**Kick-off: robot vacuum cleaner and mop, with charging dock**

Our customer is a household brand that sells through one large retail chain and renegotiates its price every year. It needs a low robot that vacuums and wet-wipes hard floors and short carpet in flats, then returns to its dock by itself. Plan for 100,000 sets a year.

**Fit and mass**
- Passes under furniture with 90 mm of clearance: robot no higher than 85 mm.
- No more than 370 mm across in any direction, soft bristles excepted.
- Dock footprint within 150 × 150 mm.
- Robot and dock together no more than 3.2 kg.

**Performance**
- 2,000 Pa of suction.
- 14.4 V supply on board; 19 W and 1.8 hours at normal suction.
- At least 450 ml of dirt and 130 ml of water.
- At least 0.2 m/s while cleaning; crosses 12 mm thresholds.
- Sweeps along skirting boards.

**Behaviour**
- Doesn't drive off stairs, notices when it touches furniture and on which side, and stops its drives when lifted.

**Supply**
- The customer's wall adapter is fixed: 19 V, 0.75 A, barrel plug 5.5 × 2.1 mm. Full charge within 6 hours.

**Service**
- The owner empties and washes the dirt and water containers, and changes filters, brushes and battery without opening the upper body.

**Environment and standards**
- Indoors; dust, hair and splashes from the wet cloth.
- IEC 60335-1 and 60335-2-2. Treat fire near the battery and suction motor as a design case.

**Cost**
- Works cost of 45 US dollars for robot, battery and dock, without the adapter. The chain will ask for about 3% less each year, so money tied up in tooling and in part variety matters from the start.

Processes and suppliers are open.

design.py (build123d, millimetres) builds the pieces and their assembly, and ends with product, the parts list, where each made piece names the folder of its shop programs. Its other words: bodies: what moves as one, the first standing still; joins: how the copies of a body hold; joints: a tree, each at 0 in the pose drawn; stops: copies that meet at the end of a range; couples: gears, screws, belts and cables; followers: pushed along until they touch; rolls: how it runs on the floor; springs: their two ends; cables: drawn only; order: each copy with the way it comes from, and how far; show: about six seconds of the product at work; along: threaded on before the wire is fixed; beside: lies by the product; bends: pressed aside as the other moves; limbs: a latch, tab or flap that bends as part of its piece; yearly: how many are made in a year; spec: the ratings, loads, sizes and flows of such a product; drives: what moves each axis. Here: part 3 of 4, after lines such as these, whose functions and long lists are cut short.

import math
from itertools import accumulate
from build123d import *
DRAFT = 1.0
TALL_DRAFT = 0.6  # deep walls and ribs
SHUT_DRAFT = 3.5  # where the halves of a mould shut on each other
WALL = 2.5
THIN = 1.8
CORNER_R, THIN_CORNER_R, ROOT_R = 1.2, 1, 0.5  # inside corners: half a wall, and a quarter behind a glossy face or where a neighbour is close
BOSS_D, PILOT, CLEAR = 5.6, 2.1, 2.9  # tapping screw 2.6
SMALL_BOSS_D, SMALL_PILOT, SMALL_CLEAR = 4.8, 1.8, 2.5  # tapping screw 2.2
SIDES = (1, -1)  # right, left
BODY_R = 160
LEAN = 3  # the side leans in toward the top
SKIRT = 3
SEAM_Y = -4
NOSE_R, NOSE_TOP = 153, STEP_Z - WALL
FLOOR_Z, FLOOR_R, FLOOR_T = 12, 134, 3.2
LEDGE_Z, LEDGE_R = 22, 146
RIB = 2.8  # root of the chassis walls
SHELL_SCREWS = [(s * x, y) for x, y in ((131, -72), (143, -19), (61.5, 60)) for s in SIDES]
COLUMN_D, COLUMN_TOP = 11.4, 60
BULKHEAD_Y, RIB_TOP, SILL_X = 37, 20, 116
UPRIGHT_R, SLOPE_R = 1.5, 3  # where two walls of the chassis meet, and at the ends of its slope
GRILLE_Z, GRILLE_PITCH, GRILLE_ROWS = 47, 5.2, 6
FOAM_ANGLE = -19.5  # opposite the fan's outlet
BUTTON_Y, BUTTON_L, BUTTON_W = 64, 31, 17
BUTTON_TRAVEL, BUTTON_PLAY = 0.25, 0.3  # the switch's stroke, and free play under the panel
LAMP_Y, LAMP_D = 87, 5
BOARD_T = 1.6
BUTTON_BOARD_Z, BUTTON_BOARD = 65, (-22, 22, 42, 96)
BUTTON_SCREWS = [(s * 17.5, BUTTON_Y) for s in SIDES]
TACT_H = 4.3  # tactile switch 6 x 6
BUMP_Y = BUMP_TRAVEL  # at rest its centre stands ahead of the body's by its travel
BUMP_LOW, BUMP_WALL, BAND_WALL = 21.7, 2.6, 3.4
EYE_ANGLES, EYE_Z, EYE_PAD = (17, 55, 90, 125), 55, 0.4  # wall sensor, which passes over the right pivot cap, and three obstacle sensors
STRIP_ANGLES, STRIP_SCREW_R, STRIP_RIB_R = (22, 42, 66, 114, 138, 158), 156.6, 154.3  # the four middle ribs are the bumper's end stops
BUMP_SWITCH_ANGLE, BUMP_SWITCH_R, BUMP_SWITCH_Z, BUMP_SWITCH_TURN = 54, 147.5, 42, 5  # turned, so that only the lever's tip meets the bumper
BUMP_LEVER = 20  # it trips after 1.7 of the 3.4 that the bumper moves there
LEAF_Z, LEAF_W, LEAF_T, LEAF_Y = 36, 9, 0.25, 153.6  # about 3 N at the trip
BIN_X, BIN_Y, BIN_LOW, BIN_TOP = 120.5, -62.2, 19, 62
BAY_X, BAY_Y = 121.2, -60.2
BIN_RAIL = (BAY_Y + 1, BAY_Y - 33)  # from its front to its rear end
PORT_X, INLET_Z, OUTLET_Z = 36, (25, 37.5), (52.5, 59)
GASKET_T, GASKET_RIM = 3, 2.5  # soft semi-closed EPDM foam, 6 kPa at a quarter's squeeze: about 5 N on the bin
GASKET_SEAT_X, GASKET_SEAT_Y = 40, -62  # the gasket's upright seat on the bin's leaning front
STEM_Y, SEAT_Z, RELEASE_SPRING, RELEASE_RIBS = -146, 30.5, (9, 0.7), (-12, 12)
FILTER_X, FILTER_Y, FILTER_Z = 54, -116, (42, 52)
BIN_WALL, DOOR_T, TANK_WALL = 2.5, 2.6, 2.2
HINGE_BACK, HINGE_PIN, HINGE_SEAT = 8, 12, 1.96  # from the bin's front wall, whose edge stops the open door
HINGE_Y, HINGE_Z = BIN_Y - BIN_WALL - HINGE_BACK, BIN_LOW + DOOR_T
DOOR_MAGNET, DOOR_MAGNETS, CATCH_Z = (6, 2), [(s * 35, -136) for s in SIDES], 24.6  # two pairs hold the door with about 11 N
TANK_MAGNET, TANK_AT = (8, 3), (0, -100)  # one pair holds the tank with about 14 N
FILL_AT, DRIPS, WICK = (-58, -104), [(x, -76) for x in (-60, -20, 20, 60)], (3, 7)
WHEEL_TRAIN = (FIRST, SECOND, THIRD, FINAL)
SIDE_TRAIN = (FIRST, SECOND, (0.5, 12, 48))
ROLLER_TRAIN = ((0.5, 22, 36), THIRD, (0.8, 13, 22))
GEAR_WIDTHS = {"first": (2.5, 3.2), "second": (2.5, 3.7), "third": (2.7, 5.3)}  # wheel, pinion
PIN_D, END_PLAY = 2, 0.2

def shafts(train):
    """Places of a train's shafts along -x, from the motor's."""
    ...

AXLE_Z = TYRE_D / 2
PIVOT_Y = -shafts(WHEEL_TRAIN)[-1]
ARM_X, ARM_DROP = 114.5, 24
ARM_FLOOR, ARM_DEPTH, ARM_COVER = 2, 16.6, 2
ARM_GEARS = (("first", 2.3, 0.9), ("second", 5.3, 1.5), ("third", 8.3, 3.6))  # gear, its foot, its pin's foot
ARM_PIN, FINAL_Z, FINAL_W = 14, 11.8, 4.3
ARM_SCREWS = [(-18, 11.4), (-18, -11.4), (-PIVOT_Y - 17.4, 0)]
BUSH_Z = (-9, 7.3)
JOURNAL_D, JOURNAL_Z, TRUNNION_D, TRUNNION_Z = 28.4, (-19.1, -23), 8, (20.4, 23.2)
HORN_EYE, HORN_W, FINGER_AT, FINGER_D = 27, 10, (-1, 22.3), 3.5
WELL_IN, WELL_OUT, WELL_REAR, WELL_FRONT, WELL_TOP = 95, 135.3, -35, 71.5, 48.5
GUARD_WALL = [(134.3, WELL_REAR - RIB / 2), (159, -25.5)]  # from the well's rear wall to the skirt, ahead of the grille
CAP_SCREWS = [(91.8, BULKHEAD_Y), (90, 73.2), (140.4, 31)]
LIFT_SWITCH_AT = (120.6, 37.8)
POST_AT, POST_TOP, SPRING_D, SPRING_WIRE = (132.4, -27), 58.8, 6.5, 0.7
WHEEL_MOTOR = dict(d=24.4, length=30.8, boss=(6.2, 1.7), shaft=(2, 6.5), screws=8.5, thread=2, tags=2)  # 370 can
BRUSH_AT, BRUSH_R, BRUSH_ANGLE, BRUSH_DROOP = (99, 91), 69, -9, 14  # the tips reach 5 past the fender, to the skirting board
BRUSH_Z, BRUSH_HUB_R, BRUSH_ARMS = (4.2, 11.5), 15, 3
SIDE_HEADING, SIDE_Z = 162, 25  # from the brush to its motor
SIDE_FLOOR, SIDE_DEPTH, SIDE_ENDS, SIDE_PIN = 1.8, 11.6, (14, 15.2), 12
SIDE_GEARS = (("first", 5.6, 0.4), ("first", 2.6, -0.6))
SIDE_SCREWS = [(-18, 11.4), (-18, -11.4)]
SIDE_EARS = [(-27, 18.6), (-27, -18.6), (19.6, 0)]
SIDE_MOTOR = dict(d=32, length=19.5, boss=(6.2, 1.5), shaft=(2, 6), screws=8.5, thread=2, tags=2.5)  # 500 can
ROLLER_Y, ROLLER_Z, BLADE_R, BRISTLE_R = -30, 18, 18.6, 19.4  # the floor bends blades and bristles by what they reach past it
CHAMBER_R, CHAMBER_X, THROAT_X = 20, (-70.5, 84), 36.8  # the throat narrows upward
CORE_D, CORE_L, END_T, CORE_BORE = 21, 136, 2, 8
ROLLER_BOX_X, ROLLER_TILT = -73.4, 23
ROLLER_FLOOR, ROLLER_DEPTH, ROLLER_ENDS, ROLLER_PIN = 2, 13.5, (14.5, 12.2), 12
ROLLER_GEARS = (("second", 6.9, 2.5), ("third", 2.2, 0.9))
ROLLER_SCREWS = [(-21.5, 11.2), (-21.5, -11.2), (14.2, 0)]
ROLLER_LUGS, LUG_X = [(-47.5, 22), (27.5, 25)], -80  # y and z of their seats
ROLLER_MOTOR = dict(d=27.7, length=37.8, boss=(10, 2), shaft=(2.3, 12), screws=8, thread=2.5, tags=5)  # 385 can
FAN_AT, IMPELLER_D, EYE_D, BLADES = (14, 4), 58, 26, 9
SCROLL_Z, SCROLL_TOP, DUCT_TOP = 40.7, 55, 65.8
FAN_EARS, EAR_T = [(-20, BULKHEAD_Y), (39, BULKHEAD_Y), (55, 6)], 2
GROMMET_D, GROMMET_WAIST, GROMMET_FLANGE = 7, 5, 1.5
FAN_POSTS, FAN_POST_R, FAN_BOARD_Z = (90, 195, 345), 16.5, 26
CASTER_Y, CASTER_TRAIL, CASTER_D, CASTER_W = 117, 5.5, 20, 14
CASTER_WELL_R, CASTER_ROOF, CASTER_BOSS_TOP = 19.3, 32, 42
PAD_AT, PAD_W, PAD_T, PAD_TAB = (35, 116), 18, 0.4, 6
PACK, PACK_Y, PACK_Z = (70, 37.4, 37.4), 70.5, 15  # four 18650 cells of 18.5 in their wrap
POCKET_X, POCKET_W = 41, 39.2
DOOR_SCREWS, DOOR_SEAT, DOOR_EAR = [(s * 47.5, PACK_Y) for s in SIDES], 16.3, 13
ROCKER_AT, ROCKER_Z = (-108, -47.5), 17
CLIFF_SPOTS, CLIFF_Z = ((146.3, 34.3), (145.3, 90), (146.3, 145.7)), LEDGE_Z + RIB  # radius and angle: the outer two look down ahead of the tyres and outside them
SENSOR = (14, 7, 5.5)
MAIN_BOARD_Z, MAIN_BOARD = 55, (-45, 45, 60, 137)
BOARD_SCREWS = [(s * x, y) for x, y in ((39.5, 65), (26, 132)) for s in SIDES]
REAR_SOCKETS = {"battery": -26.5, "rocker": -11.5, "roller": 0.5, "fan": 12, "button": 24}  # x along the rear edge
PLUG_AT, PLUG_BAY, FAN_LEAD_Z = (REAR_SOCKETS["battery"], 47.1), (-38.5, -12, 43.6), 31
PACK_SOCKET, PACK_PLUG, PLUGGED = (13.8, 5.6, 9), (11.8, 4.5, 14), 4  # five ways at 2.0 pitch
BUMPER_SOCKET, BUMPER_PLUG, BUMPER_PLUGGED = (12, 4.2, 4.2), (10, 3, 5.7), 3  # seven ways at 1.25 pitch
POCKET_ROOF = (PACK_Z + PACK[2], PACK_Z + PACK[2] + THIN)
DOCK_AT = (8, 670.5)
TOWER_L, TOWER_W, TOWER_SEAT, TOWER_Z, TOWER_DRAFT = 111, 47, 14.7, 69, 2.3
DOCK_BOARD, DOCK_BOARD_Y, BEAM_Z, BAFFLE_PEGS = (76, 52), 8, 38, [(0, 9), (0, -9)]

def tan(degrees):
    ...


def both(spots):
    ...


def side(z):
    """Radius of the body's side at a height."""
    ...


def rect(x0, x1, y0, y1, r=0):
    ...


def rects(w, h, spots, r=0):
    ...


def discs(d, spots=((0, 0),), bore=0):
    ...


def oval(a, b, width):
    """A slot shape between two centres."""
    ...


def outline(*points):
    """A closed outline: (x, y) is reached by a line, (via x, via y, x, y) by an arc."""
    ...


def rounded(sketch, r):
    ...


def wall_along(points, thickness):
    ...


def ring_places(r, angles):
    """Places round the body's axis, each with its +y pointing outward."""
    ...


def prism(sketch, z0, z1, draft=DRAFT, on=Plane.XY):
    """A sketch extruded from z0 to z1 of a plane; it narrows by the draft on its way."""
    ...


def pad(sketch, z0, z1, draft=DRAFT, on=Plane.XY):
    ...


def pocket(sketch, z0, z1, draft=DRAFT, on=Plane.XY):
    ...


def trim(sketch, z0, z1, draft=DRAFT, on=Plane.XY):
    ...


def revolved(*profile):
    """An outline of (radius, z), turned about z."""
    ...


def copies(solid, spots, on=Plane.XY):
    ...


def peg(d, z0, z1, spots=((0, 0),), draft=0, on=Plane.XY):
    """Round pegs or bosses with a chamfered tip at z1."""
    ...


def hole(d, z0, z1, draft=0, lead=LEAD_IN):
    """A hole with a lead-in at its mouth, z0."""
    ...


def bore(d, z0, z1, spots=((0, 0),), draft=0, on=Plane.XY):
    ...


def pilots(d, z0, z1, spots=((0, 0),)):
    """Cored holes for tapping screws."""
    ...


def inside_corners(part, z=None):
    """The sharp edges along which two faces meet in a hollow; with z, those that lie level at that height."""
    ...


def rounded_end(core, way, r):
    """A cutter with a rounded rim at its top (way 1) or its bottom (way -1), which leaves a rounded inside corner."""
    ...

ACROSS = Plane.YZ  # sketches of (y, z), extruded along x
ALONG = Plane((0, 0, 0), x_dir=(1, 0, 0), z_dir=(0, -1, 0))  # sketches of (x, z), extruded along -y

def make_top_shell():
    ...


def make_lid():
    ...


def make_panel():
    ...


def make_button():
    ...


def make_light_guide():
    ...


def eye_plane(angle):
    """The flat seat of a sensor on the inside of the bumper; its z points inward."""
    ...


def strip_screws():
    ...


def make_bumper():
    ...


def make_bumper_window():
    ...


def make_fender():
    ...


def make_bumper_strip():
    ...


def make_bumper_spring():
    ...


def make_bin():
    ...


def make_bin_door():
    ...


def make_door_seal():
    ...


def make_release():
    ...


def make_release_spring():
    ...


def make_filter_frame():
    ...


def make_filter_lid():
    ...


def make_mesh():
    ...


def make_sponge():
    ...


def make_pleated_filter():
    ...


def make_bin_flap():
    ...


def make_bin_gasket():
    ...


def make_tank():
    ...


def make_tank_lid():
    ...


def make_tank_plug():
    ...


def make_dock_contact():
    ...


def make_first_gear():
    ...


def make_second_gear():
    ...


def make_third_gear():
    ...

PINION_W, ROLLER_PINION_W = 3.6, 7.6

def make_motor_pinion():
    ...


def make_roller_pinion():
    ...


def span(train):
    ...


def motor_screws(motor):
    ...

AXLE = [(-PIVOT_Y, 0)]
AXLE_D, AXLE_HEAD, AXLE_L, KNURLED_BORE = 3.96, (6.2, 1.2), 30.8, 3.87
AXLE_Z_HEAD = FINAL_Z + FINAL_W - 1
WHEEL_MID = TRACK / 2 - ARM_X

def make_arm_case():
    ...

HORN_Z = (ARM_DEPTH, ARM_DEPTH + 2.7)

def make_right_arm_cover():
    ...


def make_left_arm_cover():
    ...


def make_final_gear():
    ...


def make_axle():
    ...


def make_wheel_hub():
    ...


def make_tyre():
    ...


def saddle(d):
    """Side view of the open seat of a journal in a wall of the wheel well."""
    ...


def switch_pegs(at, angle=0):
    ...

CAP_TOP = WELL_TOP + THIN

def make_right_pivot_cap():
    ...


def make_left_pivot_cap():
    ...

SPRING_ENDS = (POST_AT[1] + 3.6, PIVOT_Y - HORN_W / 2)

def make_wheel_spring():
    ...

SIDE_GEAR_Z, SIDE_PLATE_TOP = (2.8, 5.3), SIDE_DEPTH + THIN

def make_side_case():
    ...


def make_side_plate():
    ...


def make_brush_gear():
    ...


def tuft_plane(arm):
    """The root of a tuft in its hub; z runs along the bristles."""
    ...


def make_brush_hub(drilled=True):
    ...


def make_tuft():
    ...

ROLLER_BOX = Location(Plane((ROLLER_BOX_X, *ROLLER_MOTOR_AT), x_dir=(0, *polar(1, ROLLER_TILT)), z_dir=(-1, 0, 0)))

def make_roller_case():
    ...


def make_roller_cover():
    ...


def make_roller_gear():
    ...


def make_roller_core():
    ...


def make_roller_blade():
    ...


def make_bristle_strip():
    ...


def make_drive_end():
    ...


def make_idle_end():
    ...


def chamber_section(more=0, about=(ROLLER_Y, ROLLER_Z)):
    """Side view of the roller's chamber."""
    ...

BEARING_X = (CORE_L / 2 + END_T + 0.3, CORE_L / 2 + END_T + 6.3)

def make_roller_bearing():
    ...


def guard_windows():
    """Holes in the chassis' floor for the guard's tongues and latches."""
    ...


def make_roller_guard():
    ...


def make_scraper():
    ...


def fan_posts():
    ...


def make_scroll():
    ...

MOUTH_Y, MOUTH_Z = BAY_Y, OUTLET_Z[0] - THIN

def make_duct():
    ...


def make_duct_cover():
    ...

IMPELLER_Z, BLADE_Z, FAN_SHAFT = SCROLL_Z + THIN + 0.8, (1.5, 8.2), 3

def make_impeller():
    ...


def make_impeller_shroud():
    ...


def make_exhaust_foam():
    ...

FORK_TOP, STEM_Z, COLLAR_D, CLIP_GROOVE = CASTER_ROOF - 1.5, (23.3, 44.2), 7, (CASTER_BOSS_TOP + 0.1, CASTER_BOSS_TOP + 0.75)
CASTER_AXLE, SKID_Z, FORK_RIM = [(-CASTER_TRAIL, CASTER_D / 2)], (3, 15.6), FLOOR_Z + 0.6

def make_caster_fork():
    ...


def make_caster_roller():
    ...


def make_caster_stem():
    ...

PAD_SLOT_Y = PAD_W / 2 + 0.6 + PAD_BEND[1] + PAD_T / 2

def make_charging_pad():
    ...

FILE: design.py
def pocket_outline(more=0):
    """The battery's pocket, and the bay of its plug and lead."""
    pack = rect(-POCKET_X - more, POCKET_X + more, PACK_Y - POCKET_W / 2 - more, PACK_Y + POCKET_W / 2 + more, 1.5 + more)
    return pack + rect(PLUG_BAY[0] - more, PLUG_BAY[1] + more, PLUG_BAY[2] - more, PACK_Y, 1.5 + more)


def door_ears(width):
    return oval(*DOOR_SCREWS, width)


def make_battery_door():
    with BuildPart() as door:
        pad(pocket_outline(-0.3) + door_ears(DOOR_EAR), FLOOR_Z, FLOOR_Z + THIN)
        pad(discs(8.5, DOOR_SCREWS), FLOOR_Z + THIN, DOOR_SEAT)
        pocket(discs(5.6, DOOR_SCREWS), FLOOR_Z, DOOR_SEAT - THIN)
        pocket(discs(CLEAR, DOOR_SCREWS), FLOOR_Z, DOOR_SEAT, 0)
    return door.part


def make_battery_pad():
    with BuildPart() as foam:
        pad(rects(60, 28, [(0, 0)], 2), 0, 2, 0)
    return foam.part


# ---------------------------------------------------------------- chassis

def side_drive_place(s):
    return Pos(s * BRUSH_AT[0], BRUSH_AT[1], SIDE_Z) * Rot(0, 0, 90 + s * (SIDE_HEADING - 90)) * Pos(span(SIDE_TRAIN), 0)


def side_ears():
    return [tuple((side_drive_place(s) * Pos(*ear)).position)[:2] for s in SIDES for ear in SIDE_EARS]


def bump_seat(s):
    """The middle between a bump switch's pegs; its +y points outward."""
    return ring_places(BUMP_SWITCH_R, [90 - s * (90 - BUMP_SWITCH_ANGLE)])[0] * Rot(0, 0, s * BUMP_SWITCH_TURN)


def cliff_places(outward=0):
    return [ring_places(r + outward, [angle])[0] for r, angle in CLIFF_SPOTS]


def turned_with_bends(start, *profile):
    """An outline of (radius, z), turned about z; its bends are rounded from the radius start out to the ledge."""
    with BuildSketch() as s:
        add(outline(*profile))
        fillet(s.vertices().filter_by_position(Axis.X, start, LEDGE_R), SLOPE_R)
    return Rot(0, 0, -90) * Solid.revolve(Plane.XZ * s.sketch.face(), 360, Axis.Z)


def chassis_blank():
    """The floor, its slope and its ledge, before rim and underside are cut."""
    floor, ledge, rim = FLOOR_Z + FLOOR_T, LEDGE_Z + RIB, BODY_R + 20
    return turned_with_bends(FLOOR_R - 1, (0, FLOOR_Z - 1), (rim, FLOOR_Z - 1), (rim, ledge), (LEDGE_R - 1.4, ledge), (FLOOR_R - 1, floor), (0, floor))


def chassis_room():
    """What the chassis may fill: from its underside up to the top shell."""
    rim = side(LEDGE_Z + RIB) - SKIRT - 0.25
    return turned_with_bends(LEDGE_R, (0, FLOOR_Z), (FLOOR_R, FLOOR_Z), (LEDGE_R, LEDGE_Z), (rim, LEDGE_Z), (side(NOSE_TOP) - SKIRT - 0.3, NOSE_TOP), (0, NOSE_TOP))


def throat(more=0):
    """The way from the roller's chamber to the bin; it runs on through the bay's wall."""
    half = THROAT_X + more
    return rounded_end(prism(rect(-half, half, BAY_Y - 8, ROLLER_Y + 3), FLOOR_Z, INLET_Z[1] + more, SHUT_DRAFT), 1, CORNER_R + more)


def chamber(more=0):
    with BuildPart() as room:
        pad(chamber_section(more), CHAMBER_X[0] - more, CHAMBER_X[1] + more, 0, ACROSS)
        trim(rect(CHAMBER_X[0] - more, CHAMBER_X[1] + more, -60, 0), FLOOR_Z, 45, TALL_DRAFT)
        fillet(room.edges().filter_by(GeomType.LINE, reverse=True) + room.edges().filter_by(Axis.Z, tolerance=2), CORNER_R + more)
        add(throat(more))
    return room.part


def drive_notch():
    """The arch in the chamber's end wall, through which the roller is driven."""
    r, foot, end = 6, 6 + (ROLLER_Z - FLOOR_Z) * tan(SHUT_DRAFT), CHAMBER_X[0] - WALL - 2
    arch = outline((ROLLER_Y - foot, FLOOR_Z), (ROLLER_Y - r, ROLLER_Z), (ROLLER_Y, ROLLER_Z + r, ROLLER_Y + r, ROLLER_Z), (ROLLER_Y + foot, FLOOR_Z))
    return prism(arch, end, CHAMBER_X[0] + 1, 0, ACROSS) & prism(rect(end, 0, BAY_Y, 0), FLOOR_Z, 2 * ROLLER_Z, SHUT_DRAFT)


def bay():
    return rounded_end(prism(rect(-BAY_X, BAY_X, -180, BAY_Y, CORNER_R), BIN_LOW - 0.1, 70, -TALL_DRAFT), -1, ROOT_R)


def bay_underside():
    return prism(rect(-BAY_X, BAY_X, -180, BAY_Y), FLOOR_Z, BIN_LOW - 2.1, TALL_DRAFT)


def chassis_hollows():
    """What opens downward: chamber, battery pocket, caster well, switch recess and screw wells."""
    with BuildPart() as hollows:
        add([chamber(), drive_notch()])
        add(rounded_end(prism(pocket_outline(), FLOOR_Z, POCKET_ROOF[0], TALL_DRAFT), 1, THIN_CORNER_R))
        pad(door_ears(DOOR_EAR + 0.6), FLOOR_Z, DOOR_SEAT)
        add(rounded_end(prism(discs(2 * CASTER_WELL_R, [(0, CASTER_Y)]), FLOOR_Z, CASTER_ROOF), 1, CORNER_R))
        pad(rects(23, 16.6, [ROCKER_AT], 1.5), FLOOR_Z, ROCKER_Z)
        pad(discs(7, SHELL_SCREWS), FLOOR_Z, COLUMN_TOP - 2.2, TALL_DRAFT)
    return hollows.part


def bent_wall(*points):
    """A wall of the chassis whose bends are rounded inside and out."""
    with BuildSketch() as s:
        with BuildLine():
            FilletPolyline(*points, radius=UPRIGHT_R + RIB / 2)
            offset(amount=RIB / 2)
        make_face()
    return s.sketch


def wheel_well():
    """The walls round the right wheel, with the saddles of its arm."""
    with BuildPart() as well:
        inner, outer, front = WELL_IN - RIB / 2, WELL_OUT + RIB / 2, WELL_FRONT + RIB / 2
        pad(bent_wall((inner, 20), (inner, front), (outer, front), (outer, -9)), FLOOR_Z, WELL_TOP, TALL_DRAFT)
        pad(bent_wall((inner, 28.5), (inner, GUARD_WALL[0][1]), *GUARD_WALL), FLOOR_Z, NOSE_TOP, TALL_DRAFT)  # keeps what the tyre throws off the boards
        pocket(saddle(JOURNAL_D), inner - RIB, inner + RIB, 0, ACROSS)
        pocket(saddle(TRUNNION_D), outer - RIB, outer + RIB, 0, ACROSS)
    return well.part


def well_posts():
    """The bosses of the right arm's cap, and the post of its spring."""
    with BuildPart() as posts:
        pad(discs(BOSS_D + 0.6, CAP_SCREWS), FLOOR_Z, WELL_TOP, TALL_DRAFT)
        pad(wall_along([CAP_SCREWS[1], (WELL_IN - 1, WELL_FRONT + 0.7)], 3.6), FLOOR_Z, WELL_TOP, TALL_DRAFT)  # ties the front one to the well's corner
        pad(discs(7.4, [POST_AT]), FLOOR_Z, POST_TOP, TALL_DRAFT)
        pad(wall_along([POST_AT, (POST_AT[0], GUARD_WALL[0][1])], RIB), FLOOR_Z, POST_TOP - 3, TALL_DRAFT)  # its brace
        pad(discs(4.6, [POST_AT]), POST_TOP, POST_TOP + 1.4)
    return posts.part


def screw_bosses():
    """Places and height of the bosses that carry the drives."""
    return [(side_ears(), SIDE_Z + SIDE_DEPTH), (FAN_EARS, SCROLL_Z - GROMMET_FLANGE), *[([(LUG_X, y)], z) for y, z in ROLLER_LUGS]]


def post_cores():
    """Tall bosses are cored from below."""
    tall = [(both([POST_AT]), POST_TOP + 1, 3.8), (both(CAP_SCREWS), WELL_TOP, 3.2), *[(spots, top, 3) for spots, top in screw_bosses()[:2]]]
    return Compound([core for spots, top, d in tall for core in prism(discs(d, spots), FLOOR_Z, top - 11, TALL_DRAFT).solids()])


def wheel_opening(s):
    x0, x1, x2 = s * (WELL_IN + 0.1), s * (ARM_X - 0.9), s * (WELL_OUT - 0.1)
    return rounded(outline((x0, WELL_REAR + 0.1), (x1, WELL_REAR + 0.1), (x1, -21.5), (x2, -21.5), (x2, 63), (x2 - s * 3, WELL_FRONT - 0.1), (x1, WELL_FRONT - 0.1), (x1, 40), (x0, 40)), UPRIGHT_R)


def leaf_pilot():
    return copies(hole(SMALL_PILOT, -LEAF_Y, 4.8 - LEAF_Y), [(0, LEAF_Z)], ALONG)


def floor_ribs():
    with BuildSketch() as s:
        add(rects(2, 61, [(x, 21.5) for x in (-36, -4, 28)]) + rects(2, 46, [(k * SHELL_SCREWS[4][0], 14) for k in SIDES]))
        add(rect(-70, WELL_IN - 1, 17, 19))
        add(rects(2, 42, [(k * 49.5, 116) for k in SIDES]) + rects(31, 2, [(k * 34, 101) for k in SIDES]))
    return s.sketch


def chassis_bosses():
    """Place, height, diameter at the foot and pilot of each boss for the drives and for the main board's front."""
    kinds = [*[(spots, top, BOSS_D, PILOT) for spots, top in screw_bosses()], (BOARD_SCREWS[2:], MAIN_BOARD_Z, SMALL_BOSS_D, SMALL_PILOT)]
    return [(spot, top, d + 2 * (top - FLOOR_Z) * tan(TALL_DRAFT), pilot) for spots, top, d, pilot in kinds for spot in spots]


def chassis_walls():
    """The blank with the walls, columns and bosses that are rounded into it and into each other."""
    blank, well = chassis_blank(), wheel_well()
    ground = Shell([face for face in blank.faces() if face.normal_at().Z > 0.3])
    with BuildPart() as walls:
        add([blank, well, well.mirror(Plane.YZ), chamber(WALL)])
        pad(rect(-BAY_X - RIB, BAY_X + RIB, -120, BAY_Y + RIB, CORNER_R + RIB), FLOOR_Z, NOSE_TOP, TALL_DRAFT)  # bin bay
        pad(rects(RIB, WELL_REAR - BAY_Y - 2, [(SILL_X, (BAY_Y + WELL_REAR) / 2)]), FLOOR_Z, SCROLL_Z - 0.2, TALL_DRAFT)  # sill under the fan's outlet
        webs = rects(RIB, 48, [(78, BULKHEAD_Y - 24)]) + rects(RIB, 20, [(s * SHELL_SCREWS[4][0], BULKHEAD_Y + 10) for s in SIDES])
        pad(rects(2 * CAP_SCREWS[0][0], RIB, [(0, BULKHEAD_Y)]) + webs, FLOOR_Z, SCROLL_Z - 2, TALL_DRAFT)  # bulkhead between the wheel wells
        pad(discs(BOSS_D + 0.6, both(CAP_SCREWS[:1])), FLOOR_Z, WELL_TOP, TALL_DRAFT)
        pad(discs(COLUMN_D, SHELL_SCREWS[2:]), FLOOR_Z, COLUMN_TOP, TALL_DRAFT)
        pad(discs(2 * (CASTER_WELL_R + WALL), [(0, CASTER_Y)]), FLOOR_Z, CASTER_ROOF + WALL)
        pad(pocket_outline(WALL), FLOOR_Z, POCKET_ROOF[1], TALL_DRAFT)
        pad(door_ears(DOOR_EAR + 4.4), FLOOR_Z, DOOR_SEAT + 2)
        for spot, top, d, pilot in chassis_bosses():
            if spot != FAN_EARS[0]:  # this one stands close to the plug's bay
                pad(discs(d, [spot]), FLOOR_Z, top, TALL_DRAFT)
        fillet(inside_corners(walls.part).filter_by(GeomType.LINE).filter_by(Axis.Z, tolerance=5), UPRIGHT_R)
        fillet([edge for edge in inside_corners(walls.part) if ground.distance_to(edge @ 0.5) < 0.01], CORNER_R)
    return walls.part

def make_chassis():
    floor, ledge, (ceiling, roof) = FLOOR_Z + FLOOR_T, LEDGE_Z + RIB, POCKET_ROOF
    cliffs, switch_spots = cliff_places(), [bump_seat(s) * Pos(*spot) for s in SIDES for spot in switch_pegs((0, 0))]
    wheel_openings = prism(wheel_opening(1) + wheel_opening(-1), ledge + 2, FLOOR_Z - 1, TALL_DRAFT)
    with BuildPart() as nose:
        pad(discs(2 * NOSE_R, bore=2 * (NOSE_R - RIB)) & rect(-200, 200, -10, 200), LEDGE_Z, NOSE_TOP, TALL_DRAFT)
        pad(discs(2 * NOSE_R - RIB, bore=2 * (NOSE_R - RIB - 1)) & rect(-200, 200, -9, 200), LEDGE_Z, ledge, 0)  # its foot
        fillet(inside_corners(nose.part, ledge), ROOT_R)
        add(wheel_openings, mode=Mode.SUBTRACT)
        pocket(rects(34, 14, ring_places(NOSE_R - 1, EYE_ANGLES)), EYE_Z - 5.5, NOSE_TOP, -DRAFT)
        pad(rects(2.6, 5.6, [spot * Pos(0, 1.4) for spot in switch_spots]), LEDGE_Z + 1, BUMP_SWITCH_Z, TALL_DRAFT)
        pocket(rects(16, 12, [bump_seat(s) * Pos(0, 3) for s in SIDES]), BUMP_SWITCH_Z, NOSE_TOP, -DRAFT)
        peg(1.95, BUMP_SWITCH_Z, BUMP_SWITCH_Z + 5, [tuple(spot.position)[:2] for spot in switch_spots])
        pad(rects(8, 3, ring_places(STRIP_RIB_R - 1.55, STRIP_ANGLES[1:-1])), LEDGE_Z, BUMP_SWITCH_Z, TALL_DRAFT)  # the bumper's ribs land on these
        pad(rect(-4, 4, LEAF_Y - 4.4, LEAF_Y + 1.2), LEDGE_Z, LEAF_Z + LEAF_W / 2 + 1, TALL_DRAFT)  # seat of the bumper spring
        pocket(rect(-5, 5, LEAF_Y, LEAF_Y + 2), LEAF_Z - LEAF_W / 2, NOSE_TOP, 0)
        add(leaf_pilot(), mode=Mode.SUBTRACT)
    posts = well_posts()
    with BuildPart() as chassis:
        add(chassis_walls())
        add(wheel_openings, mode=Mode.SUBTRACT)
        pocket(rect(RIB - WELL_IN, CHAMBER_X[0] - WALL, -43, -1) + guard_windows(), floor + 2, FLOOR_Z - 1, TALL_DRAFT)  # for the roller's gear case and the guard
        pocket(rects(PAD_TAB + 0.3, 1, [(s * PAD_AT[0], PAD_AT[1] + k * PAD_SLOT_Y) for s in SIDES for k in SIDES]), FLOOR_Z - 1, floor + 1, 0)
        pocket(discs(12.4, [(s * BRUSH_AT[0], BRUSH_AT[1]) for s in SIDES]), ledge, FLOOR_Z - 1)
        add([posts, posts.mirror(Plane.YZ)])
        uprights = inside_corners(chassis.part).filter_by(GeomType.LINE).filter_by(Axis.Z, tolerance=2)
        fillet(uprights.sort_by(SortBy.LENGTH)[-2:], CORNER_R)  # where the posts' braces meet the wells' rear walls
        pad(discs(COLUMN_D, SHELL_SCREWS[:2]), FLOOR_Z, COLUMN_TOP, TALL_DRAFT)
        pad(rects(5, 6, both([(BAY_X + RIB + 0.5, SHELL_SCREWS[0][1])])), FLOOR_Z, COLUMN_TOP - 1, TALL_DRAFT)
        pad(rects(SENSOR[0] + 3.4, SENSOR[1] + 3.6, cliffs), FLOOR_Z, CLIFF_Z)
        pad(rects(SENSOR[0] + 2.8, 4.8, cliff_places(2.4)) + rects(6, SENSOR[1] + 3, cliffs), CLIFF_Z, CLIFF_Z + 2.5)  # fences of the cliff sensors
        pad(discs(8.6, [(0, CASTER_Y)]), CASTER_ROOF, CASTER_BOSS_TOP)
        fillet(inside_corners(chassis.part, CASTER_ROOF + WALL), CORNER_R)
        pad(discs(BOSS_D, DOOR_SCREWS), DOOR_SEAT, DOOR_SEAT + 8.5)
        pad(discs(SMALL_BOSS_D, BOARD_SCREWS[:2]), roof, MAIN_BOARD_Z)
        pad(rects(27, 22, [ROCKER_AT]), FLOOR_Z, ROCKER_Z + 1.5)
        pocket(rects(9, 6, [(REAR_SOCKETS["fan"], BULKHEAD_Y)]), FAN_LEAD_Z - 3, SCROLL_Z, -DRAFT)  # notch for the fan's lead
        pad(floor_ribs(), floor - 1, RIB_TOP, TALL_DRAFT)
        for spot, top, d, pilot in chassis_bosses():
            if spot == FAN_EARS[0]:
                pad(discs(d, [spot]), FLOOR_Z, top, TALL_DRAFT)
            pilots(pilot, top, max(top - 9, floor), [spot])
        pilots(PILOT, WELL_TOP, WELL_TOP - 9, both(CAP_SCREWS))
        pilots(PILOT, POST_TOP + 1.4, POST_TOP - 7.5, both([POST_AT]))
        add(chassis_room(), mode=Mode.INTERSECT)
        pocket(discs(2 * BODY_R, bore=2 * NOSE_R - 1) & rect(-200, 200, SEAM_Y - 1, 200), LEDGE_Z, NOSE_TOP, 0)  # the bumper moves here
        add(nose.part)
        pad(rects(12, BIN_RAIL[0] - BIN_RAIL[1], [(s * (BAY_X + RIB - 6.3), sum(BIN_RAIL) / 2) for s in SIDES]), LEDGE_Z + 0.5, BIN_LOW - 2.1, TALL_DRAFT)  # rails of the bin
        add([chassis_hollows(), post_cores(), bay(), bay_underside()], mode=Mode.SUBTRACT)
        pocket(rect(9.2 - BAY_X, BAY_X - 9.2, -180, BAY_Y), FLOOR_Z, BIN_LOW + ROOT_R, 0)
        pad(rects(6, 1.6, [(s * (PACK[0] / 2 + 3.6), y) for s in SIDES for y in (PACK_Y + 1, PACK_Y + 13)]), ceiling, PACK_Z + 12, TALL_DRAFT)  # ribs that centre the pack
        pad(discs(SMALL_BOSS_D, BOARD_SCREWS[:2]), ceiling, MAIN_BOARD_Z - 7.5)
        pilots(SMALL_PILOT, MAIN_BOARD_Z, MAIN_BOARD_Z - 6, BOARD_SCREWS[:2])
        pocket(rect(-PORT_X - 2.1, PORT_X + 2.1, BAY_Y - 1, BAY_Y + RIB + 1), MOUTH_Z - 0.1, NOSE_TOP, -TALL_DRAFT)  # takes the duct's mouth
        pocket(rects(SENSOR[0] + 0.2, SENSOR[1] + 0.2, cliffs), CLIFF_Z + 3, CLIFF_Z, 0)
        pocket(rects(SENSOR[0] - 3, SENSOR[1] - 2, cliffs), CLIFF_Z, FLOOR_Z, TALL_DRAFT)
        pocket(rects(19.3, 13, [ROCKER_AT]), ROCKER_Z, ROCKER_Z + 1.5, 0)  # cut-out of a 21 x 15 rocker switch
        pocket(rects(PACK_SOCKET[0] + 0.2, PACK_SOCKET[1] + 0.2, [PLUG_AT]), ceiling - THIN_CORNER_R, roof, 0)
        pocket(discs(CLEAR, SHELL_SCREWS), COLUMN_TOP - 2.2, COLUMN_TOP, 0)
        pilots(PILOT, DOOR_SEAT, DOOR_SEAT + 7.2, DOOR_SCREWS)
        bore(AXLE_D + 0.2, CASTER_ROOF, CASTER_BOSS_TOP, [(0, CASTER_Y)])
    return chassis.part


# ---------------------------------------------------------------- bare boards

def bare_board(edge, holes, d=2.7):
    with BuildPart() as board:
        pad(rect(*edge, 2) - discs(d, holes), 0, BOARD_T, 0)
    return board.part


def make_main_board():
    return bare_board(MAIN_BOARD, BOARD_SCREWS)


def make_button_board():
    return bare_board(BUTTON_BOARD, BUTTON_SCREWS)


DOCK_BOARD_EDGE = (-DOCK_BOARD[0] / 2, DOCK_BOARD[0] / 2, 0, DOCK_BOARD[1])
DOCK_BOARD_HOLES = [(x, BEAM_Z + y) for x, y in BAFFLE_PEGS]


def make_dock_board():
    return bare_board(DOCK_BOARD_EDGE, DOCK_BOARD_HOLES, 2.5)


# ---------------------------------------------------------------- bought parts

def motor_can(motor):
    r, length, (boss, high) = motor["d"] / 2, motor["length"], motor["boss"]
    with BuildPart() as can:
        add(revolved((0, high), (boss / 2, high), (boss / 2, 0), (r - 0.6, 0), (r, -0.6), (r, 3 - length), (r - 0.5, 3 - length), (r - 0.5, -length), (boss / 2, -length), (boss / 2, -length - 1.5), (0, -length - 1.5)))
        pad(rects(0.4, 2.4, [(s * r * 2 / 3, 0) for s in SIDES]), -length, -length - motor["tags"], 0)  # terminals
        pocket(discs(motor["shaft"][0] + 0.04), high, -length - 1.5, 0)
        pocket(discs(motor["thread"], motor_screws(motor)), 0, -4, 0)
    return can.part


def motor_shaft(motor, tail=1.5):
    with BuildPart() as shaft:
        peg(motor["shaft"][0], -motor["length"] - tail, motor["shaft"][1])
    return shaft.part


ENCODER_Z = -WHEEL_MOTOR["length"] - WHEEL_MOTOR["tags"]


def make_wheel_motor():
    return motor_can(WHEEL_MOTOR)


def make_wheel_motor_shaft():
    return motor_shaft(WHEEL_MOTOR, 7.5)


def make_encoder_board():
    with BuildPart() as board:
        pad(discs(23, bore=4), ENCODER_Z, ENCODER_Z - 1.2, 0)
        pad(rects(3, 1.6, ring_places(8, (20, 132))), ENCODER_Z - 1.2, ENCODER_Z - 2.4, 0)  # Hall switches
        pad(rect(-4, 4, -11, -7.5), ENCODER_Z - 1.2, ENCODER_Z - 5, 0)  # six-way socket
    return board.part


def make_encoder_magnet():
    with BuildPart() as magnet:
        pad(discs(13, bore=WHEEL_MOTOR["shaft"][0]), ENCODER_Z - 2.4, ENCODER_Z - 5.2, 0)
    return magnet.part


def make_brush_motor():
    return motor_can(SIDE_MOTOR)


def make_brush_motor_shaft():
    return motor_shaft(SIDE_MOTOR)


def make_roller_motor():
    return motor_can(ROLLER_MOTOR)


def make_roller_motor_shaft():
    return motor_shaft(ROLLER_MOTOR)


def make_fan_stator():
    with BuildPart() as stator:
        pad((discs(41) & rect(-21, 21, -11.5, 21)) - discs(2.4, fan_posts()), -BOARD_T, 0, 0)  # its driver board
        pad(rects(4, 8, ring_places(16.5, (40, 140))), 0, 1.5, 0)
        pad(discs(9), 0, 3, 0)
        pad(discs(19), 3, 11, 0)
        pocket(discs(FAN_SHAFT + 0.04), 0, 11, 0)
    return stator.part


def make_fan_rotor():
    with BuildPart() as rotor:
        add(revolved((0, 1), (FAN_SHAFT / 2, 1), (FAN_SHAFT / 2, 12), (9.8, 12), (9.8, 2), (12, 2), (12, 12.5), (11, 13.5), (0, 13.5)))
        peg(FAN_SHAFT, 13.5, IMPELLER_Z + 7 - FAN_BOARD_Z)
    return rotor.part


def make_battery():
    with BuildPart() as pack:
        pad(rect(-PACK[1] / 2, PACK[1] / 2, 0, PACK[2], PACK[1] / 4), -PACK[0] / 2, PACK[0] / 2, 0, ACROSS)  # four 18650 cells
    return pack.part


def make_battery_socket():
    with BuildPart() as socket:
        pad(rects(*PACK_SOCKET[:2], [(0, 0)]), 0, -PACK_SOCKET[2], 0)
        pad(rects(PACK_SOCKET[0] + 2.8, 3, [(0, 0)]), POCKET_ROOF[0] - POCKET_ROOF[1], POCKET_ROOF[0] - POCKET_ROOF[1] - 1.2, 0)  # ears
        pocket(rects(PACK_PLUG[0] - 0.04, PACK_PLUG[1] - 0.04, [(0, 0)]), -PACK_SOCKET[2], PLUGGED - PACK_SOCKET[2], 0)
    return socket.part


def make_battery_plug():
    with BuildPart() as plug:
        pad(rects(*PACK_PLUG[:2], [(0, 0)]), 0, PACK_PLUG[2], 0)
    return plug.part


def make_bumper_socket():
    with BuildPart() as socket:
        pad(rects(*BUMPER_SOCKET[:2], [(0, 0)]), 0, BUMPER_SOCKET[2], 0)
        pocket(rects(BUMPER_PLUG[0] - 0.04, BUMPER_PLUG[1] - 0.04, [(0, 0)]), BUMPER_SOCKET[2], BUMPER_SOCKET[2] - BUMPER_PLUGGED, 0)
    return socket.part


def make_bumper_plug():
    with BuildPart() as plug:
        pad(rects(*BUMPER_PLUG[:2], [(0, 0)]), 0, BUMPER_PLUG[2], 0)
    return plug.part


def make_fan_grommet():
    r, waist, low, high = GROMMET_D / 2, GROMMET_WAIST / 2, -GROMMET_FLANGE, EAR_T + GROMMET_FLANGE
    with BuildPart() as grommet:
        add(revolved((CLEAR / 2, low), (r - 0.5, low), (r, 0), (waist, 0), (waist, EAR_T), (r, EAR_T), (r - 0.5, high), (CLEAR / 2, high)))
    return grommet.part


def make_sensor():
    with BuildPart() as sensor:
        pad(rects(*SENSOR[:2], [(0, 0)], 0.5), 0, SENSOR[2], 0)
        pocket(discs(3.4, [(s * 2.4, 0) for s in SIDES]), 0, 1.5, 0)  # emitter and receiver
    return sensor.part


def make_supply_socket():
    with BuildPart() as socket:
        pad(rects(9, 9, [(0, 0)], 0.5), 0, -14, 0)
        pocket(discs(6.2, bore=2), 0, -9.5, 0)  # barrel plug 5.5 x 2.1
        pad(rects(0.4, 2.4, [(s * 2, 2) for s in SIDES]), -14, -17.5, 0)  # solder tags
    return socket.part


MICRO = (12.8, 6.5, 5.8)  # case of the lever switches, about the middle between its holes
MICRO_HINGE, MICRO_LEVER, MICRO_LIFT, MICRO_SWING, MICRO_FOOT = (-5.4, 5.3, 2.9), (10.8, 0.3, 3.2), 12.5, 10.5, -1.5


def make_switch_case():
    with BuildPart() as case:
        pad(rect(-MICRO[0] / 2, MICRO[0] / 2, MICRO_FOOT, MICRO_FOOT + MICRO[1], 0.4) - discs(2, switch_pegs((0, 0))), 0, MICRO[2], 0)
        with Locations((-1.5, 3.6, MICRO_HINGE[2])):
            Box(2.5, 2.8, 1.7, mode=Mode.SUBTRACT)  # the plunger's guide
        with Locations(MICRO_HINGE):
            Cylinder(0.75, MICRO[2])  # cheeks of the lever
            Cylinder(0.8, MICRO_LEVER[2] + 0.2, mode=Mode.SUBTRACT)
            Cylinder(0.35, MICRO[2] - 0.6, mode=Mode.SUBTRACT)
        with Locations(*[(x, MICRO_FOOT - 1.75, MICRO_HINGE[2]) for x in (-5.08, 0, 5.08)]):
            Box(0.5, 3.5, 1.2)  # terminals
    return case.part


def make_switch_lever(length=MICRO_LEVER[0]):
    with BuildPart() as lever:
        with Locations(Location(MICRO_HINGE, (0, 0, MICRO_LIFT))):
            Cylinder(0.6, MICRO_LEVER[2])
            Cylinder(0.3, MICRO[2] - 0.8)
            Box(length, *MICRO_LEVER[1:], align=(Align.MIN, Align.CENTER, Align.CENTER))
        with Locations((-1.5, 5.05, MICRO_HINGE[2])):
            Cylinder(0.8, 2.1, rotation=(90, 0, 0))  # plunger
    return lever.part


def make_tact_body():
    with BuildPart() as body:
        pad(rects(6, 6, [(0, 0)]), 0, 3.5, 0)
        pad(rects(9, 0.7, [(0, s * 2.25) for s in SIDES]), 0, 0.3, 0)  # terminals
        pocket(discs(3.7), 3.5, 2.2, 0)
    return body.part


def make_tact_plunger():
    with BuildPart() as plunger:
        peg(3.5, 2.2 + BUTTON_TRAVEL, TACT_H)
    return plunger.part


ROCKER_RIM, ROCKER_CUT, ROCKER_DEPTH, ROCKER_TILT = (21, 15, 2), (19.2, 13), 12.5, 10


def make_rocker_housing():
    end = ROCKER_CUT[0] / 2 - 0.2
    with BuildPart() as housing:
        pad(rects(*ROCKER_RIM[:2], [(0, 0)], 1), 0, ROCKER_RIM[2], 0)
        pad(rects(ROCKER_CUT[0] - 0.3, ROCKER_CUT[1] - 0.3, [(0, 0)]), 0, -ROCKER_DEPTH, 0)
        for s in SIDES:
            pad(outline((s * end, -0.8), (s * (end + 0.75), -2.9), (s * end, -8.1)), -2.9, 2.9, 0, ALONG)  # snap wedges
        pocket(rects(ROCKER_CUT[0] - 2.3, ROCKER_CUT[1] - 1.7, [(0, 0)]), ROCKER_RIM[2], -4.6, 0)
        pocket(discs(1.3, [(0, 1)]), -6.1, 6.1, 0, ALONG)
        pad(rects(0.8, 4.8, [(0, 0), (7, 0)]), -ROCKER_DEPTH, -ROCKER_DEPTH - 7.5, 0)  # tabs 4.8
    return housing.part


def make_rocker():
    r = ROCKER_CUT[0] / 2 - 1.3
    with BuildPart() as rocker:
        pad(discs(2 * r) & outline((0, 1.3), (r, 1.3 + r * tan(ROCKER_TILT)), (r, -2), (-r, -2), (-r, 1.3 + r * tan(ROCKER_TILT))), -5.5, 5.5, 0, ALONG)
        pad(discs(1.2), -6.05, 6.05, 0, ALONG)
    return rocker.part


def make_tapping_screw(d, length):
    with BuildPart() as screw:
        add(revolved((0, -length), (0.1 * d, -length), (d / 2, 0.8 * d - length), (d / 2, 0), (0.95 * d, 0), (0.95 * d, 0.45 * d), (0.63 * d, 0.83 * d), (0, 0.83 * d)))
        pocket(rects(d, 0.2 * d, ring_places(0, (0, 90))), 0.83 * d, 0.3 * d, 0)
    return screw.part


def make_machine_screw(d, length, head):
    with BuildPart() as screw:
        add(revolved((0, -length), (0.38 * d, -length), (d / 2, 0.12 * d - length), (d / 2, 0), (d, 0), (d, 0.42 * head), (0.6 * d, head), (0, head)))
        pocket(rects(d, 0.2 * d, ring_places(0, (0, 90))), head, 0.4 * head, 0)
    return screw.part


def make_round(d, length, hole=0, edge=0.2):
    """Pins, bushes, magnets, wicks and washers."""
    with BuildPart() as part:
        Cylinder(d / 2, length, align=(Align.CENTER, Align.CENTER, Align.MIN))
        if hole:
            Hole(hole / 2)
        if edge:
            chamfer(part.edges().filter_by(GeomType.CIRCLE), edge)
    return part.part


def make_foot():
    with BuildPart() as foot:
        add(revolved((0, 0), (4, 0), (3.35, -1), (0, -1)))
    return foot.part


def make_clip():
    with BuildPart() as clip:
        pad(discs(7, bore=3.2) - rect(-1.35, 1.35, 0, 4), 0, 0.6, 0)
    return clip.part


# ---------------------------------------------------------------- places

FLIP = Rot(180, 0, 0)
BUMPER, DOCK, CASTER, FAN = Pos(0, BUMP_Y), Pos(*DOCK_AT), Pos(0, CASTER_Y), Pos(*FAN_AT, FAN_BOARD_Z)
ARMS = [Location(Plane((s * ARM_X, PIVOT_Y, AXLE_Z), x_dir=(0, 1, 0), z_dir=(s, 0, 0))) for s in SIDES]
SIDE_DRIVES = [side_drive_place(s) for s in SIDES]
BRUSH_MOTORS = [drive * Pos(0, 0, SIDE_PLATE_TOP) * FLIP for drive in SIDE_DRIVES]
BRUSHES = [Pos(s * BRUSH_AT[0], BRUSH_AT[1]) * Rot(0, 0, 90 - s * (90 - BRUSH_ANGLE)) for s in SIDES]
ROLLER_ANGLE = 45
ROLLER = Pos(0, ROLLER_Y, ROLLER_Z) * Rot(ROLLER_ANGLE, 0, 0) * Rot(0, 90, 0)
CASTER_AXIS = CASTER * Pos(0, *CASTER_AXLE[0]) * Rot(0, 90, 0)
LIFT_SWITCHES = [Pos(*LIFT_SWITCH_AT, CAP_TOP), Pos(-LIFT_SWITCH_AT[0], LIFT_SWITCH_AT[1], CAP_TOP + MICRO[2]) * Rot(0, 180, 0)]
BUMP_SWITCHES = [Pos(0, 0, BUMP_SWITCH_Z) * bump_seat(1), Pos(0, 0, BUMP_SWITCH_Z + MICRO[2]) * bump_seat(-1) * Rot(0, 180, 0)]
SENSOR_BACK = BUMPER * Location(eye_plane(90)) * Pos(0, 0, SENSOR[2])
SENSOR_PLUG = SENSOR_BACK * Pos(0, 0, BUMPER_SOCKET[2] - BUMPER_PLUGGED)
GROMMET_TOP = SCROLL_Z + EAR_T + GROMMET_FLANGE
ROCKER = Pos(*ROCKER_AT, ROCKER_Z) * FLIP
TACT = Pos(0, BUTTON_Y, BUTTON_BOARD_Z + BOARD_T)
LEAF = Pos(0, LEAF_Y, LEAF_Z) * Rot(-90, 0, 0)
BIN_FRONT = Pos(0, BIN_Y, BIN_LOW) * Rot(TALL_DRAFT, 0, 0) * Pos(0, 0, -BIN_LOW) * Location(ALONG)
DOCK_UPRIGHT = DOCK * Pos(0, DOCK_BOARD_Y + BOARD_T, TOWER_SEAT) * Rot(90, 0, 0)
SPRING_X, SPRING_Z = ARM_X + sum(HORN_Z) / 2, AXLE_Z + HORN_EYE
FILTER_FLOOR = FILTER_Z[0] + 1.4
PLUG_Z = POCKET_ROOF[1] - PACK_SOCKET[2] + PLUGGED - PACK_PLUG[2]


def phases(train, last):
    """The angles at which the teeth of a train's shafts mesh, from the motor's on."""
    angles = [last]
    for module, pinion, wheel in train[::-1]:
        angles.insert(0, (180 - (angles[0] - 180 / wheel) * wheel / pinion) % 360)
    return angles


def gear_places(train, last, gears, pinion_z, last_z, pinion_down):
    """Motor pinion, compound gears and output gear, in their case."""
    heights = [pinion_z, *[foot + pinion_down * sum(GEAR_WIDTHS[name]) for name, foot, pin_foot in gears], last_z]
    places = [Pos(x, 0, z) * Rot(0, 0, angle) for x, z, angle in zip(shafts(train), heights, phases(train, last))]
    return [places[0], *[place * FLIP if pinion_down else place for place in places[1:-1]], places[-1]]


def pin_places(train, gears):
    return [Pos(x, 0, pin_foot) for x, (name, foot, pin_foot) in zip(shafts(train)[1:], gears)]


ARM_TRAINS = [[arm * place for place in gear_places(WHEEL_TRAIN, 0, ARM_GEARS, ARM_FLOOR + 0.1, FINAL_Z, False)] for arm in ARMS]
SIDE_TRAINS = [[drive * place for place in gear_places(SIDE_TRAIN, (drive.inverse() * brush).orientation.Z, SIDE_GEARS, SIDE_DEPTH - 0.3 - PINION_W, 0, True)] for drive, brush in zip(SIDE_DRIVES, BRUSHES)]
ROLLER_TRAIN_PLACES = [ROLLER_BOX * place for place in gear_places(ROLLER_TRAIN, ROLLER_TILT - ROLLER_ANGLE, ROLLER_GEARS, ROLLER_DEPTH - 0.4 - ROLLER_PINION_W, 0, True)]


def down(spots, z, on=Location()):
    """Screws that point down."""
    return [on * Pos(*spot, z) for spot in spots]


def up(spots, z, on=Location()):
    return [on * Pos(*spot, z) * FLIP for spot in spots]


if __name__ == "__main__":
    first_gear, second_gear, third_gear, final_gear = make_first_gear(), make_second_gear(), make_third_gear(), make_final_gear()
    motor_pinion, brush_gear, arm_case, axle, hub, tyre = make_motor_pinion(), make_brush_gear(), make_arm_case(), make_axle(), make_wheel_hub(), make_tyre()
    side_case, side_plate, brush_hub, tuft, blade, bristles = make_side_case(), make_side_plate(), make_brush_hub(), make_tuft(), make_roller_blade(), make_bristle_strip()
    wheel_motor, wheel_shaft, encoder_board, encoder_magnet = make_wheel_motor(), make_wheel_motor_shaft(), make_encoder_board(), make_encoder_magnet()
    brush_motor, brush_shaft, sensor, switch_case, switch_lever = make_brush_motor(), make_brush_motor_shaft(), make_sensor(), make_switch_case(), make_switch_lever()
    wheel_spring, charging_pad, dock_contact, bump_lever, grommet = make_wheel_spring(), make_charging_pad(), make_dock_contact(), make_switch_lever(BUMP_LEVER), make_fan_grommet()
    screw, long_screw, small_screw, short_screw = make_tapping_screw(2.6, 8), make_tapping_screw(2.6, 12), make_tapping_screw(2.2, 6.5), make_tapping_screw(2.2, 4.5)
    m2_screw, m25_screw = make_machine_screw(2, 4, 1.6), make_machine_screw(2.5, 5, 2.1)
    arm_pin, side_pin, roller_pin = make_round(PIN_D, ARM_PIN), make_round(PIN_D, SIDE_PIN), make_round(PIN_D, ROLLER_PIN)
    bush, washer, foot = make_round(8, 4, 4), make_round(7, 0.5, 3.2, 0), make_foot()
    hinge_pin, door_magnet, tank_magnet, wick = make_round(PIN_D, HINGE_PIN), make_round(*DOOR_MAGNET, edge=0.15), make_round(*TANK_MAGNET), make_round(*WICK)
    assembly = Compound(children=[
        Location() * make_chassis(),  # Chassis-1
        Location() * make_top_shell(),  # Top shell-1
        Location() * make_lid(),  # Lid-1
        Location() * make_panel(),  # Panel-1
        Pos(0, BUTTON_Y) * make_button(),  # Button-1
        Pos(0, LAMP_Y) * make_light_guide(),  # Light guide-1
        Pos(0, 0, BUTTON_BOARD_Z) * make_button_board(),  # Button board-1
        TACT * make_tact_body(),  # Tactile switch-1
        TACT * make_tact_plunger(),  # Tactile plunger-1
        Rot(0, 0, FOAM_ANGLE) * Pos(side(GRILLE_Z) - SKIRT - 0.3, 0, GRILLE_Z) * Rot(0, -90 - LEAN, 0) * make_exhaust_foam(),  # Exhaust foam-1
        *[place * small_screw for place in up(BUTTON_SCREWS, BUTTON_BOARD_Z)],  # Button board screw
        *[place * screw for place in up(SHELL_SCREWS, COLUMN_TOP - 2.2)],  # Shell screw

        BUMPER * make_bumper(),  # Bumper-1
        BUMPER * make_bumper_window(),  # Bumper window-1
        BUMPER * make_fender(),  # Fender-1
        BUMPER * make_bumper_strip(),  # Bumper strip-1
        *[place * small_screw for place in up(strip_screws(), BUMP_LOW - 2, BUMPER)],  # Strip screw
        *[BUMPER * Location(eye_plane(angle)) * sensor for angle in EYE_ANGLES],  # Obstacle sensor
        SENSOR_BACK * make_bumper_socket(),  # Bumper socket-1
        SENSOR_PLUG * make_bumper_plug(),  # Bumper plug-1
        LEAF * make_bumper_spring(),  # Bumper spring-1
        LEAF * Pos(0, 0, LEAF_T) * short_screw,  # Leaf screw-1
        *[place * switch_case for place in BUMP_SWITCHES],  # Bump switch
        *[place * bump_lever for place in BUMP_SWITCHES],  # Bump lever

        *[arm * arm_case for arm in ARMS],  # Arm case
        ARMS[0] * make_right_arm_cover(),  # Right arm cover-1
        ARMS[1] * make_left_arm_cover(),  # Left arm cover-1
        *[place * small_screw for arm in ARMS for place in down(ARM_SCREWS, ARM_DEPTH + ARM_COVER, arm)],  # Arm screw
        *[arm * wheel_motor for arm in ARMS],  # Wheel motor
        *[arm * wheel_shaft for arm in ARMS],  # Wheel motor shaft
        *[arm * Rot(0, 0, 90 + 90 * s) * encoder_board for arm, s in zip(ARMS, SIDES)],  # Encoder board
        *[arm * encoder_magnet for arm in ARMS],  # Encoder magnet
        *[place * m2_screw for arm in ARMS for place in down(motor_screws(WHEEL_MOTOR), ARM_FLOOR, arm)],  # Wheel motor screw
        *[arm * place * arm_pin for arm in ARMS for place in pin_places(WHEEL_TRAIN, ARM_GEARS)],  # Arm pin
        *[train[0] * motor_pinion for train in ARM_TRAINS + SIDE_TRAINS],  # Motor pinion
        *[place * first_gear for place in (*[train[1] for train in ARM_TRAINS], *[gear for train in SIDE_TRAINS for gear in train[1:3]])],  # First gear
        *[place * second_gear for place in (*[train[2] for train in ARM_TRAINS], ROLLER_TRAIN_PLACES[1])],  # Second gear
        *[place * third_gear for place in (*[train[3] for train in ARM_TRAINS], ROLLER_TRAIN_PLACES[2])],  # Third gear
        *[train[4] * final_gear for train in ARM_TRAINS],  # Final gear
        *[arm * Pos(*AXLE[0], z) * bush for arm in ARMS for z in BUSH_Z],  # Axle bush
        *[arm * Pos(*AXLE[0], AXLE_Z_HEAD) * axle for arm in ARMS],  # Axle
        *[arm * Pos(*AXLE[0], WHEEL_MID) * hub for arm in ARMS],  # Wheel hub
        *[arm * Pos(*AXLE[0], WHEEL_MID) * tyre for arm in ARMS],  # Tyre
        Location() * make_right_pivot_cap(),  # Right pivot cap-1
        Location() * make_left_pivot_cap(),  # Left pivot cap-1
        *[place * screw for place in down(both(CAP_SCREWS), CAP_TOP)],  # Cap screw
        *[place * switch_case for place in LIFT_SWITCHES],  # Lift switch
        *[place * switch_lever for place in LIFT_SWITCHES],  # Lift lever
        *[Pos(s * SPRING_X, SPRING_ENDS[0], SPRING_Z) * Rot(-90, 0, 0) * wheel_spring for s in SIDES],  # Wheel spring
        *[place * washer for place in down(both([POST_AT]), POST_TOP + 1.4)],  # Post washer
        *[place * screw for place in down(both([POST_AT]), POST_TOP + 1.9)],  # Post screw

        *[drive * side_case for drive in SIDE_DRIVES],  # Side case
        *[drive * side_plate for drive in SIDE_DRIVES],  # Side plate
        *[place * small_screw for drive in SIDE_DRIVES for place in down(SIDE_SCREWS, SIDE_PLATE_TOP, drive)],  # Side case screw
        *[place * screw for drive in SIDE_DRIVES for place in down(SIDE_EARS, SIDE_PLATE_TOP, drive)],  # Side drive screw
        *[place * brush_motor for place in BRUSH_MOTORS],  # Brush motor
        *[place * brush_shaft for place in BRUSH_MOTORS],  # Brush motor shaft
        *[place * m2_screw for drive in SIDE_DRIVES for place in up(motor_screws(SIDE_MOTOR), SIDE_DEPTH, drive)],  # Brush motor screw
        *[drive * place * side_pin for drive in SIDE_DRIVES for place in pin_places(SIDE_TRAIN, SIDE_GEARS)],  # Side pin
        *[train[3] * brush_gear for train in SIDE_TRAINS],  # Brush gear
        *[brush * brush_hub for brush in BRUSHES],  # Brush hub
        *[brush * Location(tuft_plane(arm)) * tuft for brush in BRUSHES for arm in range(BRUSH_ARMS)],  # Tuft
        *[place * small_screw for place in up(both([BRUSH_AT]), BRUSH_Z[0] + 1.9)],  # Brush screw

        ROLLER_BOX * make_roller_case(),  # Roller case-1
        ROLLER_BOX * make_roller_cover(),  # Roller cover-1
        *[place * small_screw for place in down(ROLLER_SCREWS, ROLLER_DEPTH + 2, ROLLER_BOX)],  # Roller cover screw
        *[Pos(LUG_X, y, z + WALL) * screw for y, z in ROLLER_LUGS],  # Lug screw
        ROLLER_BOX * make_roller_motor(),  # Roller motor-1
        ROLLER_BOX * make_roller_motor_shaft(),  # Roller motor shaft-1
        *[place * m25_screw for place in down(motor_screws(ROLLER_MOTOR), ROLLER_FLOOR, ROLLER_BOX)],  # Roller motor screw
        *[ROLLER_BOX * place * roller_pin for place in pin_places(ROLLER_TRAIN, ROLLER_GEARS)],  # Roller pin
        ROLLER_TRAIN_PLACES[0] * make_roller_pinion(),  # Roller pinion-1
        ROLLER_TRAIN_PLACES[3] * make_roller_gear(),  # Roller gear-1
        ROLLER * make_roller_core(),  # Roller core-1
        *[ROLLER * Rot(0, 0, angle) * blade for angle in (0, 180)],  # Roller blade
        *[ROLLER * Rot(0, 0, angle) * bristles for angle in (90, 270)],  # Bristle strip
        ROLLER * Pos(0, 0, -CORE_L / 2) * FLIP * make_drive_end(),  # Drive end-1
        ROLLER * Pos(0, 0, CORE_L / 2) * make_idle_end(),  # Idle end-1
        Pos(BEARING_X[0], ROLLER_Y, ROLLER_Z) * Location(ACROSS) * make_roller_bearing(),  # Roller bearing-1
        Location() * make_roller_guard(),  # Roller guard-1
        Location() * make_scraper(),  # Scraper-1

        Location() * make_scroll(),  # Scroll-1
        Location() * make_duct(),  # Duct-1
        Location() * make_duct_cover(),  # Duct cover-1
        FAN * make_fan_stator(),  # Fan stator-1
        FAN * make_fan_rotor(),  # Fan rotor-1
        Pos(*FAN_AT, IMPELLER_Z) * make_impeller(),  # Impeller-1
        Pos(*FAN_AT, IMPELLER_Z) * make_impeller_shroud(),  # Impeller shroud-1
        *[place * small_screw for place in up(fan_posts(), -BOARD_T, FAN)],  # Fan motor screw
        *[place * grommet for place in down(FAN_EARS, SCROLL_Z)],  # Fan grommet
        *[place * washer for place in down(FAN_EARS, GROMMET_TOP)],  # Scroll washer
        *[place * long_screw for place in down(FAN_EARS, GROMMET_TOP + 0.5)],  # Scroll screw

        CASTER * make_caster_fork(),  # Caster fork-1
        CASTER * make_caster_stem(),  # Caster stem-1

        CASTER * Pos(0, 0, CLIP_GROOVE[0]) * make_clip(),  # Caster clip-1
        CASTER_AXIS * make_caster_roller(),  # Caster roller-1
        CASTER_AXIS * Pos(0, 0, -9) * make_round(PIN_D, 18),  # Caster pin-1
        *[place * charging_pad for place in down(both([PAD_AT]), FLOOR_Z - PAD_T)],  # Charging pad
        *[Pos(0, 0, CLIFF_Z) * place * sensor for place in cliff_places()],  # Cliff sensor
        ROCKER * make_rocker_housing(),  # Power switch-1
        ROCKER * Pos(0, 0, 1) * Rot(0, ROCKER_TILT, 0) * make_rocker(),  # Power rocker-1
        Pos(0, PACK_Y, PACK_Z) * make_battery(),  # Battery-1
        Pos(*PLUG_AT, POCKET_ROOF[1]) * make_battery_socket(),  # Battery socket-1
        Pos(*PLUG_AT, PLUG_Z) * make_battery_plug(),  # Battery plug-1
        Location() * make_battery_door(),  # Battery door-1
        Pos(0, PACK_Y, FLOOR_Z + THIN) * make_battery_pad(),  # Battery pad-1
        *[place * screw for place in up(DOOR_SCREWS, DOOR_SEAT - THIN)],  # Door screw
        Pos(0, 0, MAIN_BOARD_Z) * make_main_board(),  # Main board-1
        *[place * small_screw for place in down(BOARD_SCREWS, MAIN_BOARD_Z + BOARD_T)],  # Main board screw

        Location() * make_bin(),  # Bin-1
        Location() * make_bin_door(),  # Bin door-1
        Location() * make_door_seal(),  # Door seal-1
        *[Pos(s * BIN_X, HINGE_Y, HINGE_Z) * Rot(0, -90 * s, 0) * hinge_pin for s in SIDES],  # Hinge pin
        *[place * door_magnet for z in (CATCH_Z - DOOR_MAGNET[1], CATCH_Z) for place in down(DOOR_MAGNETS, z)],  # Door magnet
        Location() * make_release(),  # Release-1
        Pos(0, STEM_Y, SEAT_Z) * make_release_spring(),  # Release spring-1
        Pos(0, STEM_Y, SEAT_Z - BIN_WALL - 0.5) * washer,  # Release washer-1
        Pos(0, STEM_Y, SEAT_Z - BIN_WALL - 0.5) * FLIP * screw,  # Release screw-1
        Location() * make_filter_frame(),  # Filter frame-1
        Location() * make_filter_lid(),  # Filter lid-1
        Pos(0, 0, FILTER_FLOOR) * make_mesh(),  # Mesh-1
        Pos(0, 0, FILTER_FLOOR + 0.3) * make_sponge(),  # Sponge-1
        Pos(0, 0, FILTER_FLOOR + 3.3) * make_pleated_filter(),  # Fine filter-1
        BIN_FRONT * Pos(0, 0, BIN_WALL) * make_bin_flap(),  # Bin flap-1
        Pos(0, GASKET_SEAT_Y + GASKET_T, 0) * Location(ALONG) * make_bin_gasket(),  # Bin gasket-1
        Location() * make_tank(),  # Tank-1
        Location() * make_tank_lid(),  # Tank lid-1
        Pos(*FILL_AT, BIN_LOW - 2.2) * make_tank_plug(),  # Tank plug-1
